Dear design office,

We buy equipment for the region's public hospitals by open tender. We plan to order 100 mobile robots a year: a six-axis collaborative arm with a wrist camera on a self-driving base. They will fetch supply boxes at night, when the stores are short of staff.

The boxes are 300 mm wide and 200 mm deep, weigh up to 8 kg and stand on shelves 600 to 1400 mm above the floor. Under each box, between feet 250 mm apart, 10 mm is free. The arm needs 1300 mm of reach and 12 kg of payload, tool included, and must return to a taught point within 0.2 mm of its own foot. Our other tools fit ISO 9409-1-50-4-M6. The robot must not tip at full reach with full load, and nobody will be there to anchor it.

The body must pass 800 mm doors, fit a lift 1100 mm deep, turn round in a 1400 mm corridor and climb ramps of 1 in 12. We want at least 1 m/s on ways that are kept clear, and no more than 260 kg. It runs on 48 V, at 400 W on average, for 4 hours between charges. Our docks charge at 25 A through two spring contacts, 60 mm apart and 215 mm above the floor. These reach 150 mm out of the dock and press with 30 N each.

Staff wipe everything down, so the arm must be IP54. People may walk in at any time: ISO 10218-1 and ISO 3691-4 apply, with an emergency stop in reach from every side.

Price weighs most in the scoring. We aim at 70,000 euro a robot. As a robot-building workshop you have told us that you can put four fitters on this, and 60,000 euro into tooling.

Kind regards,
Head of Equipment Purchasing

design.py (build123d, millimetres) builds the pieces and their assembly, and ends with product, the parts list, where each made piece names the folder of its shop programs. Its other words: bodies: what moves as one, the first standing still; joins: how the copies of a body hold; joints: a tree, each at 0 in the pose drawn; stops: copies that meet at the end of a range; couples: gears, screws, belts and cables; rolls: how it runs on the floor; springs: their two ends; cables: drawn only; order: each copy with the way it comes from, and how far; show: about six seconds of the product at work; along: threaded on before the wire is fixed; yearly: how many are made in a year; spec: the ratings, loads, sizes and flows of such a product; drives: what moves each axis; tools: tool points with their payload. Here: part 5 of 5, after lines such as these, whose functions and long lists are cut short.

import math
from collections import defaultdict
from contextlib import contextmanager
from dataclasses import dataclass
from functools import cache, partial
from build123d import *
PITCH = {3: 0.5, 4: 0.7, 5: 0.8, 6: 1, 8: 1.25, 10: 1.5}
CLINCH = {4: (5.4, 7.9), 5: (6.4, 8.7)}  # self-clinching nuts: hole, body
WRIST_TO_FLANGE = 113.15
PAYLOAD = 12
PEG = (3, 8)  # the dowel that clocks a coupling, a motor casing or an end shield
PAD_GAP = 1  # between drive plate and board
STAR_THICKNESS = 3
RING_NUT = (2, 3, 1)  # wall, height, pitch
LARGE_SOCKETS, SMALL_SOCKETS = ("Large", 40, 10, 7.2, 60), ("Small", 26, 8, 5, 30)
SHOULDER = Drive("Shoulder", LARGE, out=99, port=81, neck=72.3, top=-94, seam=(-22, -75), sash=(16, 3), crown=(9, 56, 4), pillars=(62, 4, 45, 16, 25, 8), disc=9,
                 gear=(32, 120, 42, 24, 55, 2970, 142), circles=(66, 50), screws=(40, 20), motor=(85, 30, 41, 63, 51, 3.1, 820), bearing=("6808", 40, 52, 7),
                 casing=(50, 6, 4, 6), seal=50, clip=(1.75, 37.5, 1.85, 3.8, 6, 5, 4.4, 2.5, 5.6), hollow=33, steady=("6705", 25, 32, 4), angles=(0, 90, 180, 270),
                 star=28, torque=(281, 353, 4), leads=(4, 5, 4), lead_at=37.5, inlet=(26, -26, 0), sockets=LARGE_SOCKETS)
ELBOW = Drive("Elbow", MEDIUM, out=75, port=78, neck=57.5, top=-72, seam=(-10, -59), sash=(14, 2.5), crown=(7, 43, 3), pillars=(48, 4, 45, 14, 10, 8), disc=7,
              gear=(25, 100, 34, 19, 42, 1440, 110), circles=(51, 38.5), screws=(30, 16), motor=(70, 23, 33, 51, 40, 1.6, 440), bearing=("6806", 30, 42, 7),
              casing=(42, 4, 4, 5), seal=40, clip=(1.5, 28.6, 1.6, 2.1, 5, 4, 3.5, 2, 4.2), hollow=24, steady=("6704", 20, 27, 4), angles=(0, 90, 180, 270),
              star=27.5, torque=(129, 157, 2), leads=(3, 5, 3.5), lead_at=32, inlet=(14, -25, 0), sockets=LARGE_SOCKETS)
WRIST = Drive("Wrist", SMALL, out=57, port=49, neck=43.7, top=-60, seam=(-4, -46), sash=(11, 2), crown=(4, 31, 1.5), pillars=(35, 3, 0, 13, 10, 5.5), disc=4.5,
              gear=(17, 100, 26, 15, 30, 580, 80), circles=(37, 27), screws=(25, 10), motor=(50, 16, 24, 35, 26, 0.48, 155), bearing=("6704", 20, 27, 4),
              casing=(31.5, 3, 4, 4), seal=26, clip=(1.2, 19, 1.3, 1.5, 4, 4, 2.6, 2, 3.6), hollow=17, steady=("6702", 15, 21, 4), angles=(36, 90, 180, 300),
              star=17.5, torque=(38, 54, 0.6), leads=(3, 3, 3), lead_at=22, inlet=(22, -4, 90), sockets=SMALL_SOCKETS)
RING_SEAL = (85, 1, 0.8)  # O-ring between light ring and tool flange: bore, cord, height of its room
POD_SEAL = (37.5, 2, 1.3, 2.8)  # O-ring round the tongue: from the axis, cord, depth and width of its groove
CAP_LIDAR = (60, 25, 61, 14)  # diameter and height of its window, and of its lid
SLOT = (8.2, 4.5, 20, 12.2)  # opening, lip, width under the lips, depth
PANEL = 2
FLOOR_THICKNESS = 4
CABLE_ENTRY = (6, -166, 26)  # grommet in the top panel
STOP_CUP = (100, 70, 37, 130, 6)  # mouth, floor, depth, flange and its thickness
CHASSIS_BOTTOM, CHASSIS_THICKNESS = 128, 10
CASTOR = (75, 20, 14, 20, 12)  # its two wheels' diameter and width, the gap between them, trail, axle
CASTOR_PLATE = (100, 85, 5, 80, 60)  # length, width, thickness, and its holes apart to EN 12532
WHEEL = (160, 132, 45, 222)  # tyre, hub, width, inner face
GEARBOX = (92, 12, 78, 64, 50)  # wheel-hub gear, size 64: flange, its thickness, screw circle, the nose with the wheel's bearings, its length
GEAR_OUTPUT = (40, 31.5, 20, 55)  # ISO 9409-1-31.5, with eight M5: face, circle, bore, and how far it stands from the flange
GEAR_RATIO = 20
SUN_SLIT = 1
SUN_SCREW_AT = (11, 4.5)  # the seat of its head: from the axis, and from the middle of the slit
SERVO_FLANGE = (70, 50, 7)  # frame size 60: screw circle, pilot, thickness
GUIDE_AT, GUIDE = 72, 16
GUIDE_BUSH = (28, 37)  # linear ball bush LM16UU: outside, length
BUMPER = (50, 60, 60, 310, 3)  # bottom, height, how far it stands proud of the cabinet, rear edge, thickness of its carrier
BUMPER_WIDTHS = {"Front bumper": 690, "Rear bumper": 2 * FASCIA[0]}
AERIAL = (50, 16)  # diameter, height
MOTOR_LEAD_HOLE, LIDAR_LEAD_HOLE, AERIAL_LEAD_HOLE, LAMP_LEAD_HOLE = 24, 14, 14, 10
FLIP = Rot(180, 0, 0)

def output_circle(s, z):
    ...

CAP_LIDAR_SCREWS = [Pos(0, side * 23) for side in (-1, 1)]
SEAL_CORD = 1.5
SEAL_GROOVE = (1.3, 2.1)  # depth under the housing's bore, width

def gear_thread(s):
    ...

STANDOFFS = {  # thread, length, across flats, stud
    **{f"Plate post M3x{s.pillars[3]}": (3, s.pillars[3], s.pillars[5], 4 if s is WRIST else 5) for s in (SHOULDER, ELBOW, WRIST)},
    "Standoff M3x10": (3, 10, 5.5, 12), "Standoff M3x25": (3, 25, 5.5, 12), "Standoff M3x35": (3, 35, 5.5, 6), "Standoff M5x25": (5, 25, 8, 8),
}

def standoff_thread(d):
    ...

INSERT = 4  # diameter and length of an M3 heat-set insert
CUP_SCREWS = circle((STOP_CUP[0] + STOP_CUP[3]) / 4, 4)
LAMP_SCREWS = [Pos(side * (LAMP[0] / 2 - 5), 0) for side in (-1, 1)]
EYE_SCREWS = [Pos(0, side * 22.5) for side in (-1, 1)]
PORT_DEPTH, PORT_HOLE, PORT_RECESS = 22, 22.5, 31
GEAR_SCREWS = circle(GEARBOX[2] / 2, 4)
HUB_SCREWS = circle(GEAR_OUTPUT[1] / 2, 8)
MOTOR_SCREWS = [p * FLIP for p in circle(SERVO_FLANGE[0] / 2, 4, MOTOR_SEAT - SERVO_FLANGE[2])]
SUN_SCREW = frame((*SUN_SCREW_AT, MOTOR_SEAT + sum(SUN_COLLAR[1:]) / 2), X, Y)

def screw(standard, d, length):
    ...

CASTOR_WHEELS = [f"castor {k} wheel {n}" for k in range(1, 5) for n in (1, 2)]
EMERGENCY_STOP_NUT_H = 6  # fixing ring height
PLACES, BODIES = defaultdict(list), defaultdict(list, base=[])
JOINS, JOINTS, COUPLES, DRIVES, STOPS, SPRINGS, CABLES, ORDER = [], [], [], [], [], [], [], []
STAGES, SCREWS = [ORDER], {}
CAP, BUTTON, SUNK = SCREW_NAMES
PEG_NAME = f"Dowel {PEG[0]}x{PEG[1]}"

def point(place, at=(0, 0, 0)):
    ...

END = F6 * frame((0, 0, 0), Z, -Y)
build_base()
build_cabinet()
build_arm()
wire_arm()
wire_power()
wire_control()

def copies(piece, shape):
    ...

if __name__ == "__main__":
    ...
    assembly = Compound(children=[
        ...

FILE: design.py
        *copies("Button screw M8x60, thread lock", screw(BUTTON, 8, 60)),  # Button screw M8x60, thread lock
        *copies("Cap screw M10x25, thread lock", screw(CAP, 10, 25)),  # Cap screw M10x25, thread lock
        *copies("Cap screw M3x10, nylon patch", screw(CAP, 3, 10)),  # Cap screw M3x10, nylon patch
        *copies("Cap screw M3x10, thread lock", screw(CAP, 3, 10)),  # Cap screw M3x10, thread lock
        *copies("Cap screw M3x12, thread lock", screw(CAP, 3, 12)),  # Cap screw M3x12, thread lock
        *copies("Cap screw M3x25, thread lock", screw(CAP, 3, 25)),  # Cap screw M3x25, thread lock
        *copies("Cap screw M3x35, nylon patch", screw(CAP, 3, 35)),  # Cap screw M3x35, nylon patch
        *copies("Cap screw M3x6, thread lock", screw(CAP, 3, 6)),  # Cap screw M3x6, thread lock
        *copies("Cap screw M3x8, nylon patch", screw(CAP, 3, 8)),  # Cap screw M3x8, nylon patch
        *copies("Cap screw M3x8, thread lock", screw(CAP, 3, 8)),  # Cap screw M3x8, thread lock
        *copies("Cap screw M4x12, thread lock", screw(CAP, 4, 12)),  # Cap screw M4x12, thread lock
        *copies("Cap screw M4x16, thread lock", screw(CAP, 4, 16)),  # Cap screw M4x16, thread lock
        *copies("Cap screw M4x20, thread lock", screw(CAP, 4, 20)),  # Cap screw M4x20, thread lock
        *copies("Cap screw M4x22, nylon patch", screw(CAP, 4, 22)),  # Cap screw M4x22, nylon patch
        *copies("Cap screw M4x30, thread lock", screw(CAP, 4, 30)),  # Cap screw M4x30, thread lock
        *copies("Cap screw M4x8, nylon patch", screw(CAP, 4, 8)),  # Cap screw M4x8, nylon patch
        *copies("Cap screw M5x10, nylon patch", screw(CAP, 5, 10)),  # Cap screw M5x10, nylon patch
        *copies("Cap screw M5x14, thread lock", screw(CAP, 5, 14)),  # Cap screw M5x14, thread lock
        *copies("Cap screw M5x16, thread lock", screw(CAP, 5, 16)),  # Cap screw M5x16, thread lock
        *copies("Cap screw M5x18, thread lock", screw(CAP, 5, 18)),  # Cap screw M5x18, thread lock
        *copies("Cap screw M5x20, thread lock", screw(CAP, 5, 20)),  # Cap screw M5x20, thread lock
        *copies("Cap screw M5x40, thread lock", screw(CAP, 5, 40)),  # Cap screw M5x40, thread lock
        *copies("Cap screw M6x12, thread lock", screw(CAP, 6, 12)),  # Cap screw M6x12, thread lock
        *copies("Cap screw M6x14, thread lock", screw(CAP, 6, 14)),  # Cap screw M6x14, thread lock
        *copies("Cap screw M6x22, thread lock", screw(CAP, 6, 22)),  # Cap screw M6x22, thread lock
        *copies("Cap screw M6x25, thread lock", screw(CAP, 6, 25)),  # Cap screw M6x25, thread lock
        *copies("Cap screw M8x14, thread lock", screw(CAP, 8, 14)),  # Cap screw M8x14, thread lock
        *copies("Cap screw M8x22, thread lock", screw(CAP, 8, 22)),  # Cap screw M8x22, thread lock
        *copies("Cap screw M8x30, thread lock", screw(CAP, 8, 30)),  # Cap screw M8x30, thread lock
        *copies("Cap screw M8x45, thread lock", screw(CAP, 8, 45)),  # Cap screw M8x45, thread lock
        *copies("Cap screw M8x50, thread lock", screw(CAP, 8, 50)),  # Cap screw M8x50, thread lock
        *copies("Sunk screw M3x6, nylon patch", screw(SUNK, 3, 6)),  # Sunk screw M3x6, nylon patch
        *copies("Sunk screw M3x10, thread lock", screw(SUNK, 3, 10)),  # Sunk screw M3x10, thread lock
        *copies("Sunk screw M4x12, thread lock", screw(SUNK, 4, 12)),  # Sunk screw M4x12, thread lock
        *copies("Sunk screw M5x12, thread lock", screw(SUNK, 5, 12)),  # Sunk screw M5x12, thread lock
        *copies("Sunk screw M5x14, thread lock", screw(SUNK, 5, 14)),  # Sunk screw M5x14, thread lock
        *copies("Sunk screw M8x20, thread lock", screw(SUNK, 8, 20)),  # Sunk screw M8x20, thread lock
        *copies("Sunk screw M8x30, thread lock", screw(SUNK, 8, 30)),  # Sunk screw M8x30, thread lock
        *copies("Sunk screw M8x40, thread lock", screw(SUNK, 8, 40)),  # Sunk screw M8x40, thread lock
    ])


def made(material, finish, *names, **more):
    return {name: {"folder": name.lower().replace(" ", "_"), "material": material, "finish": finish, **more} for name in names}


def bought(name, material, finish, grams, *threads):
    return {"bought": name, "material": material, "finish": finish, "grams": grams, **({"threads": [t for some in threads for t in some]} if threads else {})}


def thread(d, depth, places, male=False, pitch=None):
    return [{"male": male, "d": d, "pitch": pitch or PITCH[d], "from": point(p), "to": point(p, (0, 0, -depth))} for p in places]


def sized(*kinds):
    return [f"{s.name} {kind}" for s in (SHOULDER, ELBOW, WRIST) for kind in kinds]


def bearing_parts(bearing):
    name, bore, outside, width = bearing
    kind = f"thin section ball bearing {bore} x {outside} x {width}, deep groove, sealed"
    return {f"Bearing {name} {which} ring": bought(kind, "bearing steel", "bright steel", round(share * bore * width)) for which, share in (("inner", 0.045), ("outer", 0.06))}


def drive_parts(s):
    size, ratio, _, _, _, grams, _ = s.gear
    gear = f"strain wave reducer, high torque hat type with crossed roller bearing, size {size}, {ratio} to 1"
    motor = f"frameless torque motor {s.motor[0]} x {s.motor[1]}, bore {s.motor[4]}, {s.motor[5]} N m, 48 V"
    (_, bore, outside, _), (thick, groove, wide, *_), tube = s.bearing, s.clip, s.steady[1]
    return {
        f"{s.name} flexspline": bought(gear, "alloy steel", "grey steel", round(0.45 * grams)),
        f"{s.name} circular spline": bought(gear, "bearing steel", "bright steel", round(0.45 * grams), thread(s.coupling.screw, gear_thread(s), output_circle(s, s.gear_front))),
        f"{s.name} wave generator": bought(gear, "alloy steel", "bright steel", round(0.1 * grams)),
        f"{s.name} stator": bought(motor, "laminated silicon steel", "copper", round(0.71 * s.motor[6])),
        f"{s.name} rotor": bought(motor, "steel ring with neodymium magnets", "nickel", round(0.29 * s.motor[6])),
        f"{s.name} motor plug": bought(f"floating panel plug, blind mating, three poles, {s.sockets[4] // 3} A", "PA6", "black plastic", 3),
        **bearing_parts(s.bearing), **bearing_parts(s.steady),
        f"{s.name} shim": bought(f"shim ring {outside - 4} x {outside}, picked from 0.6 to 1 in steps of 0.02", "spring steel", "bright steel", round(outside / 30, 1)),
        f"{s.name} shaft seal": bought(f"rotary shaft seal {bore} x {s.seal} x {s.casing[2]}, nbr", "rubber NBR", "black rubber", round(bore / 10)),
        f"{s.name} output seal": {"bought": f"ORING {2 * (s.seat - SEAL_GROOVE[0]):g}x{SEAL_CORD}", "material": "rubber NBR", "finish": "black rubber"},
        f"{s.name} friction ring": bought(f"tolerance ring {bore} x {STAR_THICKNESS} for the pin brake, slips at {s.torque[2]} N m", "stainless spring steel 301", "bright steel", 1),
        f"{s.name} circlip": {**bought(f"shaft circlip DIN 471 {bore} x {thick}, groove {groove} x {wide}", "spring steel", "blackened steel", round(bore**2 / 270, 1)), "flexible": True},
        f"{s.name} motor encoder ring": bought(f"magnetic encoder ring on its hub, incremental, bore {bore}", "stainless steel", "dark grey", round(s.star**2 / 26)),
        f"{s.name} output encoder ring": bought(f"magnetic encoder ring on its hub, absolute 20 bit, bore {tube}", "stainless steel", "dark grey", round(s.star**2 / 18)),
        f"{s.name} ring nut": bought(f"slotted ring nut M{tube} x {RING_NUT[2]}, self-locking", "steel", "blackened steel", round(tube / 7, 1), thread(tube, RING_NUT[1], [FLIP], False, RING_NUT[2])),
        f"{s.name} thermal pad": bought(f"insulating thermal pad 3 W/mK, {PAD_GAP} thick as squeezed, die cut, tacky", "silicone", "blue rubber", 2),
        f"{s.name} guard ring": bought(f"cable edge bush for a tube of {tube}", "rubber EPDM", "black rubber", 1),
    }


ARM_GREY, LIGHT_GREY, WHITE, BLACK = "#57554e paint", "#b9b9b2 paint", "#e9e9e4", "#17181a"
STOP_NAME = "emergency stop button 22 mm, 40 mm head, twist release, 2 NC"
WHEEL_MOTOR = "servo motor 48 V 400 W, 1.27 N m, with encoder, brake 1.3 N m with a 48 V coil"
WHEEL_GEAR = f"planetary wheel-hub gearbox {GEAR_RATIO}:1, size 64, with wheel bearings for 3400 N and output flange"
CASTOR_NAME = f"twin-wheel swivel castor for driverless vehicles, top plate {CASTOR_PLATE[0]} x {CASTOR_PLATE[1]}, polyurethane wheels {CASTOR[0]} x {CASTOR[1]}, 200 kg"
SOLENOID = "brake solenoid 48 V 3 W with spring-returned pin, stroke 4"
CAP_LIDAR_NAME = f"compact lidar 360 degrees, {CAP_LIDAR[2]} across, 24 V 4 W"
BUTTON_NAME = "push button 22 mm, 1 NO, 58 V 5 A"
SEAT = [Pos()]

product = {
    "name": "Mobile manipulator: six-axis collaborative robot arm on a wheeled base",
    "yearly": 100,
    "pieces": {
        **made("aluminium A356", ARM_GREY, *sized("housing"), "Upper arm tube", "Forearm tube"),  # all castings are ordered in temper T6
        **made("aluminium A356", "#7b796f paint", "Elbow knuckle"),
        **made("PA12", ARM_GREY, *sized("cap"), "Lidar cap"),
        **made("PA12", LIGHT_GREY, "Camera head", "Camera sleeve"),
        **made("PA12", "#dcdbd0 paint", "Lidar pedestal"),
        **made("rubber EPDM", "#c9c9c2 rubber", *sized("gasket")),
        **made("rubber EPDM", "black rubber", *sized("band"), "Upper arm band", "Forearm band", "Tine sleeve"),
        **made("aluminium 6061-T6", "aluminium", *sized("output flange", "motor casing", "end shield", "cable tube", "drive plate"), "Foot", "End module", "Tool flange", "Fork bracket",
               "Arm plate", "Top plate", "Spacer", "Wheel carrier", "Wheel hub", "Spring pilot", "Battery keeper"),
        **made("aluminium 6061-T6", "#1d3550 anodised aluminium", "Tine"),
        **made("aluminium 6061-T6", "#12302c anodised aluminium", "Gusset"),
        **made("aluminium 6063-T6", "aluminium", "Short rail", "Long rail", "Deck rail", "Short edge rail", "Long edge rail", "Corner post", "Stud", "Column", "Frame post", "Shelf post"),
        **made("aluminium 6063-T6", f"{BLACK} anodised aluminium", "Fork beam"),
        **made("aluminium 5052-H32", f"{WHITE} paint", "Shelf", "Side cover"),
        **made("steel C45", "bright steel", *sized("motor shaft", "brake star")),
        **made("hardened shaft steel", "bright steel", "Guide post"),
        **made("mild steel S235", "zinc steel", "Guide bridge"),
        **made("spring steel", "blackened steel", "Wheel spring"),
        **made("stainless steel 304", "#8b897c stainless steel", "Front panel", "Rear panel", "Side panel", "Top panel"),
        **made("mild steel S235", f"{BLACK} paint", "Chassis plate", "Cabinet floor", "Sensor bracket", "Lidar plate"),
        **made("mild steel S235", f"{WHITE} paint", "Waist end", "Waist side"),
        **made("ABS", f"{WHITE} plastic", "Deck cover", "Fascia"),
        **made("acetal (POM)", "grey plastic", "Charge plate", "Service plate"),
        **made("acrylic", "#2f7dff plastic", "Light ring"),
        **made("resin", "#1238ff plastic", "Lamp lens"),
        **made("brass C360", "nickel", "Charge contact"),
        **made("FR4", "green", *sized("drive board"), "Tool board"),
        **made("mild steel S235", f"{BLACK} paint", "Bumper bracket"),
        **drive_parts(SHOULDER), **drive_parts(ELBOW), **drive_parts(WRIST),
        "Brake solenoid": bought(SOLENOID, "steel", "zinc steel", 12),
        "Brake pin": bought(SOLENOID, "hardened steel", "bright steel", 2),
        "Board spacer": bought("insulating shoulder washer for M3", "PA6", "white plastic", 0.1),
        **{f"{name} socket block": bought(f"block of keyed, latching sockets: two poles of {amperes} A, CAN and coax", "PBT", "black plastic", round(length * height / 40))
           for name, length, height, _, amperes in (LARGE_SOCKETS, SMALL_SOCKETS)},
        "Encoder reader": bought("dual magnetic encoder reader 3.3 V, for the motor ring and the output ring, with a turn counter that needs no battery", "PBT", "black plastic", 6),
        "Cap lidar": bought(CAP_LIDAR_NAME, "aluminium", "#143f8f plastic", 105, thread(3, 7, [p * FLIP for p in CAP_LIDAR_SCREWS])),
        "Cap lidar lid": bought(CAP_LIDAR_NAME, "PC", f"{BLACK} plastic", 25),
        "Cable elbow": bought("angled cable gland M20", "PA6", "black plastic", 20, thread(20, 9, SEAT, True, 1.5)),
        "Tool socket": bought("M8 circular panel socket with cap, 24 V 1.5 A", "brass", "black plastic", 6, thread(8, 12, SEAT, True, 1)),  # one has eight pins, one five
        "Free-drive button": bought("push button 8 mm, threaded, 24 V, 1 NO", "stainless steel", "stainless steel", 4, thread(8, 10, SEAT, True, 1)),
        "Teach button": bought("push button 8 mm, plain body, 24 V, 1 NO", "PC", "grey plastic", 2),
        "Insert M3": {"bought": f"INSERT M3x{INSERT}"},
        "Camera module": bought("board camera 5 megapixel with autofocus lens, 5 V 1.5 W", "FR4", "black plastic", 18),
        "Camera light": bought("LED ring light 42 mm, 24 V 2 W", "PC", "white plastic", 6),
        "Camera seal": bought(f"O-ring 24 x {POD_SEAL[1]}, nbr", "rubber NBR", "black rubber", 0.3),
        "Light ring seal": {"bought": f"ORING {RING_SEAL[0]}x{RING_SEAL[1]}", "material": "rubber NBR", "finish": "black rubber"},
        "Camera window": bought("glass window 46 x 2", "glass", "clear", 8),
        "Battery": bought("LiFePO4 battery 48 V 40 Ah with BMS on CAN, protection and thermistor, on its tray, with handle and plug", "steel", "dark blue paint", 22000),
        "Wheel servo drive": bought("servo drive 48 V 30 A with 24 V logic supply, safe stop, and brake output and brake release input for 48 V", "aluminium", "black paint", 600),
        "Main contactor": bought("safety contactor 48 V 100 A, 24 V coil, with mirror contact, pre-charge and braking resistor", "PBT", "grey plastic", 450),
        "Battery contactor": bought("DC contactor 58 V 100 A, 48 V coil with economiser, with pre-charge", "PBT", "black plastic", 350),
        "Fuse block": bought("fuse block 58 V with fuses of 80, 60, 3 x 30, 10 and 2 x 3 A", "PBT", "black plastic", 260),
        "Fuse distributor": bought("distributor 24 V 20 A, twelve two-pole ways with blade fuses of 2 x 5, 2 x 2 and 8 x 1 A", "PBT", "black plastic", 180),
        "Negative bar": bought("busbar 150 A with its studs and cover", "copper", "black plastic", 140),
        "Charge relay": bought("relay 58 V 40 A, normally open, 24 V coil", "PBT", "black plastic", 120),
        "Navigation computer": bought("fanless computer 24 V 45 W", "aluminium", "dark grey paint", 1700),
        "Safety controller": bought("safety controller 24 V 5 W, two channels, with current-limited outputs", "PC", "yellow plastic", 500),
        "DC converter": bought("DC converter 48 V to 24 V 360 W", "aluminium", "aluminium", 1100),
        "Arm control box": bought("robot control box 22 to 60 V DC with computer, safety board and the arm bus's own safety relays", "steel", "dark grey paint", 13800),
        "Wireless router": bought("wireless router 24 V 6 W, with two aerial sockets", "ABS", "black plastic", 250),
        "Aerial": bought(f"puck aerial 2.4 and 5 GHz, {AERIAL[0]} x {AERIAL[1]}, with coaxial lead", "ABS", "black plastic", 50),
        "Lidar": bought("safety lidar scanner 270 degrees, 24 V 4 W", "PC", "black plastic", 250),
        "Depth camera": bought("stereo depth camera 90 mm, USB 5 V 3 W", "aluminium", "black plastic", 72, thread(3, 7, [p * FLIP for p in EYE_SCREWS])),
        "Light strip": bought("blue LED strip in its diffuser, 24 V 3 W", "PC", "#2a3cff plastic", 20),
        "Corner lamp": bought("blue LED signal lamp 24 V 2 W", "PC", "#1430ff plastic", 25, thread(4, 9, [p * FLIP for p in LAMP_SCREWS])),
        "Stop button body": bought(STOP_NAME, "PA6", "yellow plastic", 14, thread(22, 12.5, [Pos(0, 0, -0.5)], True, 1.5)),
        "Stop button head": bought(STOP_NAME, "PA6", "red plastic", 14),
        "Stop button nut": bought(STOP_NAME, "PA6", "grey plastic", 4, thread(22, EMERGENCY_STOP_NUT_H, [Pos(0, 0, -PANEL)], False, 1.5)),
        "Stop button contacts": bought(STOP_NAME, "PA6", "grey plastic", 28),
        "Stop button cup": bought(f"recessed mounting cup for a 22 mm button, {STOP_CUP[0]} across", "PA6", "yellow plastic", 65, thread(4, STOP_CUP[4], CUP_SCREWS)),
        **{piece: bought(BUTTON_NAME, "brass", finish, 40, thread(22, PORT_DEPTH + 14, SEAT, True, 1.5)) for piece, finish in (("Reset button", "blue plastic"), ("Brake release button", "black plastic"))},
        **{piece: bought(f"pressure-sensitive safety bumper {width} x {BUMPER[1]}, cut to shape, on its aluminium carrier, 24 V, two channels", "polyurethane foam", "black rubber", round(1.3 * width, -1))
           for piece, width in BUMPER_WIDTHS.items()},
        "Ring terminal": bought("ring terminal 4 mm2, M8, tinned", "copper", "tin", 3),
        "Key switch": bought("key switch 22 mm, 1 NO, 58 V 5 A", "brass", "chrome", 70, thread(22, PORT_DEPTH + 14, SEAT, True, 1.5)),
        "Charging socket": bought("circular panel socket 22 mm, 58 V 25 A, with two pilot contacts", "brass", "nickel", 50, thread(22, PORT_DEPTH + 14, SEAT, True, 1.5)),
        "Panel nut": bought("panel nut M22 x 1.5", "brass", "nickel", 12, thread(22, 6, [FLIP], False, 1.5)),
        "Network coupler": bought("network plug in its coupler, with 24 V on the spare pairs", "zinc", "grey plastic", 35, thread(4, 9, [Pos(side * 12, 0) * FLIP for side in (-1, 1)])),
        "Grommet": bought(f"rubber grommet for a hole of {CABLE_ENTRY[2]}", "rubber EPDM", "black rubber", 4),
        "Motor lead grommet": bought(f"rubber grommet for a hole of {MOTOR_LEAD_HOLE} in plate of {CHASSIS_THICKNESS}", "rubber EPDM", "black rubber", 4),
        "Lidar lead grommet": bought(f"rubber grommet for a hole of {LIDAR_LEAD_HOLE}", "rubber EPDM", "black rubber", 1),
        "Aerial lead grommet": bought(f"rubber grommet for a hole of {AERIAL_LEAD_HOLE} in sheet of {PANEL}", "rubber EPDM", "black rubber", 1),
        "Edge trim": bought(f"edge protection strip for sheet of {FLOOR_THICKNESS}, 366 long", "rubber EPDM", "black rubber", 10),
        **{f"Clinch nut M{d}": {"bought": f"CLINCH M{d}"} for d in CLINCH},
        "Wheel motor": bought(WHEEL_MOTOR, "aluminium", "black paint", 1550),
        "Wheel motor rotor": bought(WHEEL_MOTOR, "steel shaft with neodymium magnets", "bright steel", 350),
        "Wheel gear": bought(WHEEL_GEAR, "steel", "black paint", 1600, thread(6, GEARBOX[1], GEAR_SCREWS), thread(5, 12, [p * Pos(0, 0, -SERVO_FLANGE[2]) for p in MOTOR_SCREWS])),
        "Wheel gear sun": bought(WHEEL_GEAR, "alloy steel", "bright steel", 130, thread(4, 10, [SUN_SCREW * Pos(0, 0, -SUN_SCREW_AT[1] - SUN_SLIT / 2)])),
        "Wheel gear shaft": bought(WHEEL_GEAR, "alloy steel", "bright steel", 400, thread(5, 9, [Pos(0, 0, GEAR_OUTPUT[3]) * p for p in HUB_SCREWS])),
        "Tyre": bought(f"bond-on polyurethane tyre {WHEEL[0]} x {WHEEL[2]}, bore {WHEEL[1]}", "polyurethane", "#d9a21b plastic", 520),
        "Guide bush": bought(f"linear ball bush {GUIDE} x {GUIDE_BUSH[0]} x {GUIDE_BUSH[1]}, standard, 774 N", "bearing steel", "bright steel", 69),
        "Castor plate": bought(CASTOR_NAME, "zinc steel", "zinc steel", 450),
        "Castor fork": bought(CASTOR_NAME, "zinc steel", "zinc steel", 650),
        "Castor wheel": bought(CASTOR_NAME, "polyurethane", "grey", 150),
        **{f"Slot nut M{d}": bought(f"T-slot nut for profile, slot 8, M{d}, steel", "mild steel", "zinc steel", 8, thread(d, 6.4, [Pos(0, 0, -SLOT[1])])) for d in (6, 8)},
        **{name: bought(f"hexagon standoff M{d} x {length}, {across} across, male and female", *metal, round(length * across**2 * density, 1),
                        thread(d, stud, SEAT, True), thread(d, standoff_thread(d), [Pos(0, 0, length)]))
           for name, (d, length, across, stud) in STANDOFFS.items() for *metal, density in [("aluminium", "aluminium", 0.0023) if "post" in name else ("steel", "nickel", 0.0065)]},
        "Corner cap": bought("push-in ball corner cap for quarter-round profile 40, slot 8", "PA6-GF30", f"{BLACK} plastic", 22),

        "Beam cap": bought("push-in end cap for profile 40 x 40, slot 8", "PA6-GF30", f"{BLACK} plastic", 6),
        "Washer M8": {"bought": "ISO7089 M8"},
        PEG_NAME: {"bought": f"ISO2338 {PEG[0]}x{PEG[1]}"},
        "Nut M8": {"bought": "ISO4032 M8"},
        "Dowel 6x20": {"bought": "ISO2338 6x20"},
        "Dowel 6x12": {"bought": "ISO2338 6x12"},
        **{piece: {"bought": name, **({"finish": "stainless steel"} if name.startswith(BUTTON) else {})} for piece, name in SCREWS.items()},
    },
    "bodies": dict(BODIES),
    # bearing rings, dowels, lip seals and clinch nuts are drawn at their nominal size, and get their grip from their own tolerance
    # the light ring's glue is clear silicone, which seals it too
    "joins": JOINS,
    # the arm's ranges are the controller's limits; it has no hard stops
    # a brake pin is held back by its coil and driven out by its spring, and a stop button by its latch: "holds_by" names the unit for both
    "joints": JOINTS,
    "stops": STOPS,
    "couples": COUPLES,
    "springs": SPRINGS,
    # rated: motor x ratio x 0.75 to 0.8, which is also the reducers' limit for average torque; the payload at full reach, the fork counted in it, asks about 270 of J2 and 120 of J3
    # wheels: 1.27 N m x 20 x 0.87 = 22 N m each; a tyre carries 400 N, 300 to 500 over its travel, on gear bearings that are rated for 3400 at the wheel's middle
    "drives": DRIVES,
    # the rated load at the flange; the fork takes 1.1 kg of it
    "tools": [{"on": "Tool flange-1", "at": point(END, (0, 0, WRIST_TO_FLANGE)), "payload_kg": PAYLOAD}],
    "rolls": {"along": [0, -1, 0], "wheels": [["right wheel", "Tyre-1"], ["left wheel", "Tyre-2"], *[[wheel, f"Castor wheel-{k}"] for k, wheel in enumerate(CASTOR_WHEELS, 1)]]},
    # 48 V, 80 A, 16 mm2: battery plug, 80 A fuse, battery contactor, and back to the fuse block; every return goes to the negative bar. The key switch carries only that
    #   contactor's coil, on a 3 A fuse from the battery's side. From the fuse block: 60 A through the main contactor to the two wheel servo drives (25 A each at peak);
    #   30 A to the arm's control box, which no stop switches off; 10 A to the DC converter.
    #   Arm and wheels are interlocked, and never draw together.
    # Charging, 25 A, 4 mm2, on the battery's side of the battery contactor: the shrouded socket has a 30 A fuse of its own and no relay, so that it charges a flat robot;
    #   a plug in it bridges its pilot contacts, and the safety controller then keeps the wheels off. The dock contacts have the other 30 A fuse, and are dead until the
    #   computer closes the charge relay at the dock. The battery's BMS tells the computer its charge, current and temperature over CAN (violet).
    # Brake release (white), 3 A from the battery's side: while its button is held both wheel brakes open, with the key off too. Their coils are for 48 V;
    #   in work each servo drive feeds its own from behind the main contactor.
    # 24 V, 15 A: the DC converter feeds only the fuse distributor, where each branch (grey) has its own fuse: 5 A for the computer; 5 A for the safety controller, whose
    #   limited outputs feed lidars, bumpers and the main contactor's coil; 2 A for each wheel drive's logic;
    #   1 A each for router, cap lidar, the two corner lamps and the four light strips.
    # Arm bus, 48 V, which the control box limits to 25 A, with CAN pair (green) and camera coax (blue): one cable to the socket block in the foot, then single PTFE wires
    #   from block to block, 6 mm2 through J1 and J2 and 2.5 mm2 beyond. Each set is threaded before its plugs are closed, and stays with its joint; its loop lets it be plugged in
    #   before the coupling is shut, and gives what the twist takes. Each board has its own lead from its block, and passes no other joint's current.
    #   Each drive board makes its own 12 V and 3.3 V; its three-phase bridge (17 A at J1 and J2, 12 A at J3, 6 A at the wrists) drives the motor (orange lead),
    #   a low-side switch holds the brake solenoid open (red lead), and its controller reads both encoder rings and the turn counter (grey lead).
    #   The bridge's heat goes through vias, thermal pad, drive plate and its posts into end shield and housing.
    # Tool board: 24 V, 1.5 A from the arm bus for the two tool sockets, the light ring and the camera's light; it reads the free-drive and the two teach buttons.
    #   The tool sockets and the camera's light lie behind a 2 A fuse on the board.
    # Camera: 5 V and data on the coax. Cap lidar: 24 V and data through J1's tube from the network coupler.
    # Wheel motors: power, brake and encoder in one cable (orange) from their servo drives. Depth cameras: USB from the computer.
    # The computer (violet) commands the wheel drives, gets the scans of both lidars, and picks their fields in the safety controller.
    # Radio: a coaxial lead (black) from the router to each of the two aerials, which lie outside the metal, behind the plastic deck cover.
    # Stop circuit (yellow), two channels, all to the safety controller. A lidar field or a bumper makes a protective stop: wheels and arm brake by their motors, and stay powered.
    #   Each of the four stop buttons brakes them likewise, then drops the main contactor, whose mirror contact is read back, and the arm bus; all eight brakes close. The reset button ends it.
    #   The wheels may drive only with the arm folded over the cabinet, and the arm may move only while both wheel brakes are shut.
    #   The bumpers stand 60 proud of the cabinet, and a stop from 0.3 m/s takes 45 of that: the safety controller holds the base to that speed backward, at the dock,
    #   and wherever the lidars' fields are cut back. The full 1.2 m/s is for forward travel on kept-clear ways, with the long field free.
    # A cable of several cores is drawn as one, without its plug; of a tool socket's eight or five cores only supply and ground are drawn
    "cables": CABLES,
    "order": ORDER,
    "show": [
        {"move": {"roll": 400}, "seconds": 1.2},
        {"move": {"J1": 115, "J2": 35, "J3": -55, "J4": -45, "J6": 97}, "seconds": 1.5},
        {"move": {"J2": 50, "J3": -80, "J4": -35}, "seconds": 0.8},
        {"move": {"J2": 35, "J3": -85, "J4": -20}, "seconds": 0.6},
        {"move": {"J1": -165, "J2": 30, "J3": -50, "J4": -45, "J5": -45, "J6": 60}, "seconds": 2.4},
        {"move": {"J1": 0, "J2": 0, "J3": 0, "J4": 0, "J5": 0, "J6": 0}, "seconds": 1.5},
    ],
    "spec": {"grams": 210000, "volts": 48, "watts": 400, "run_hours": 4},
}
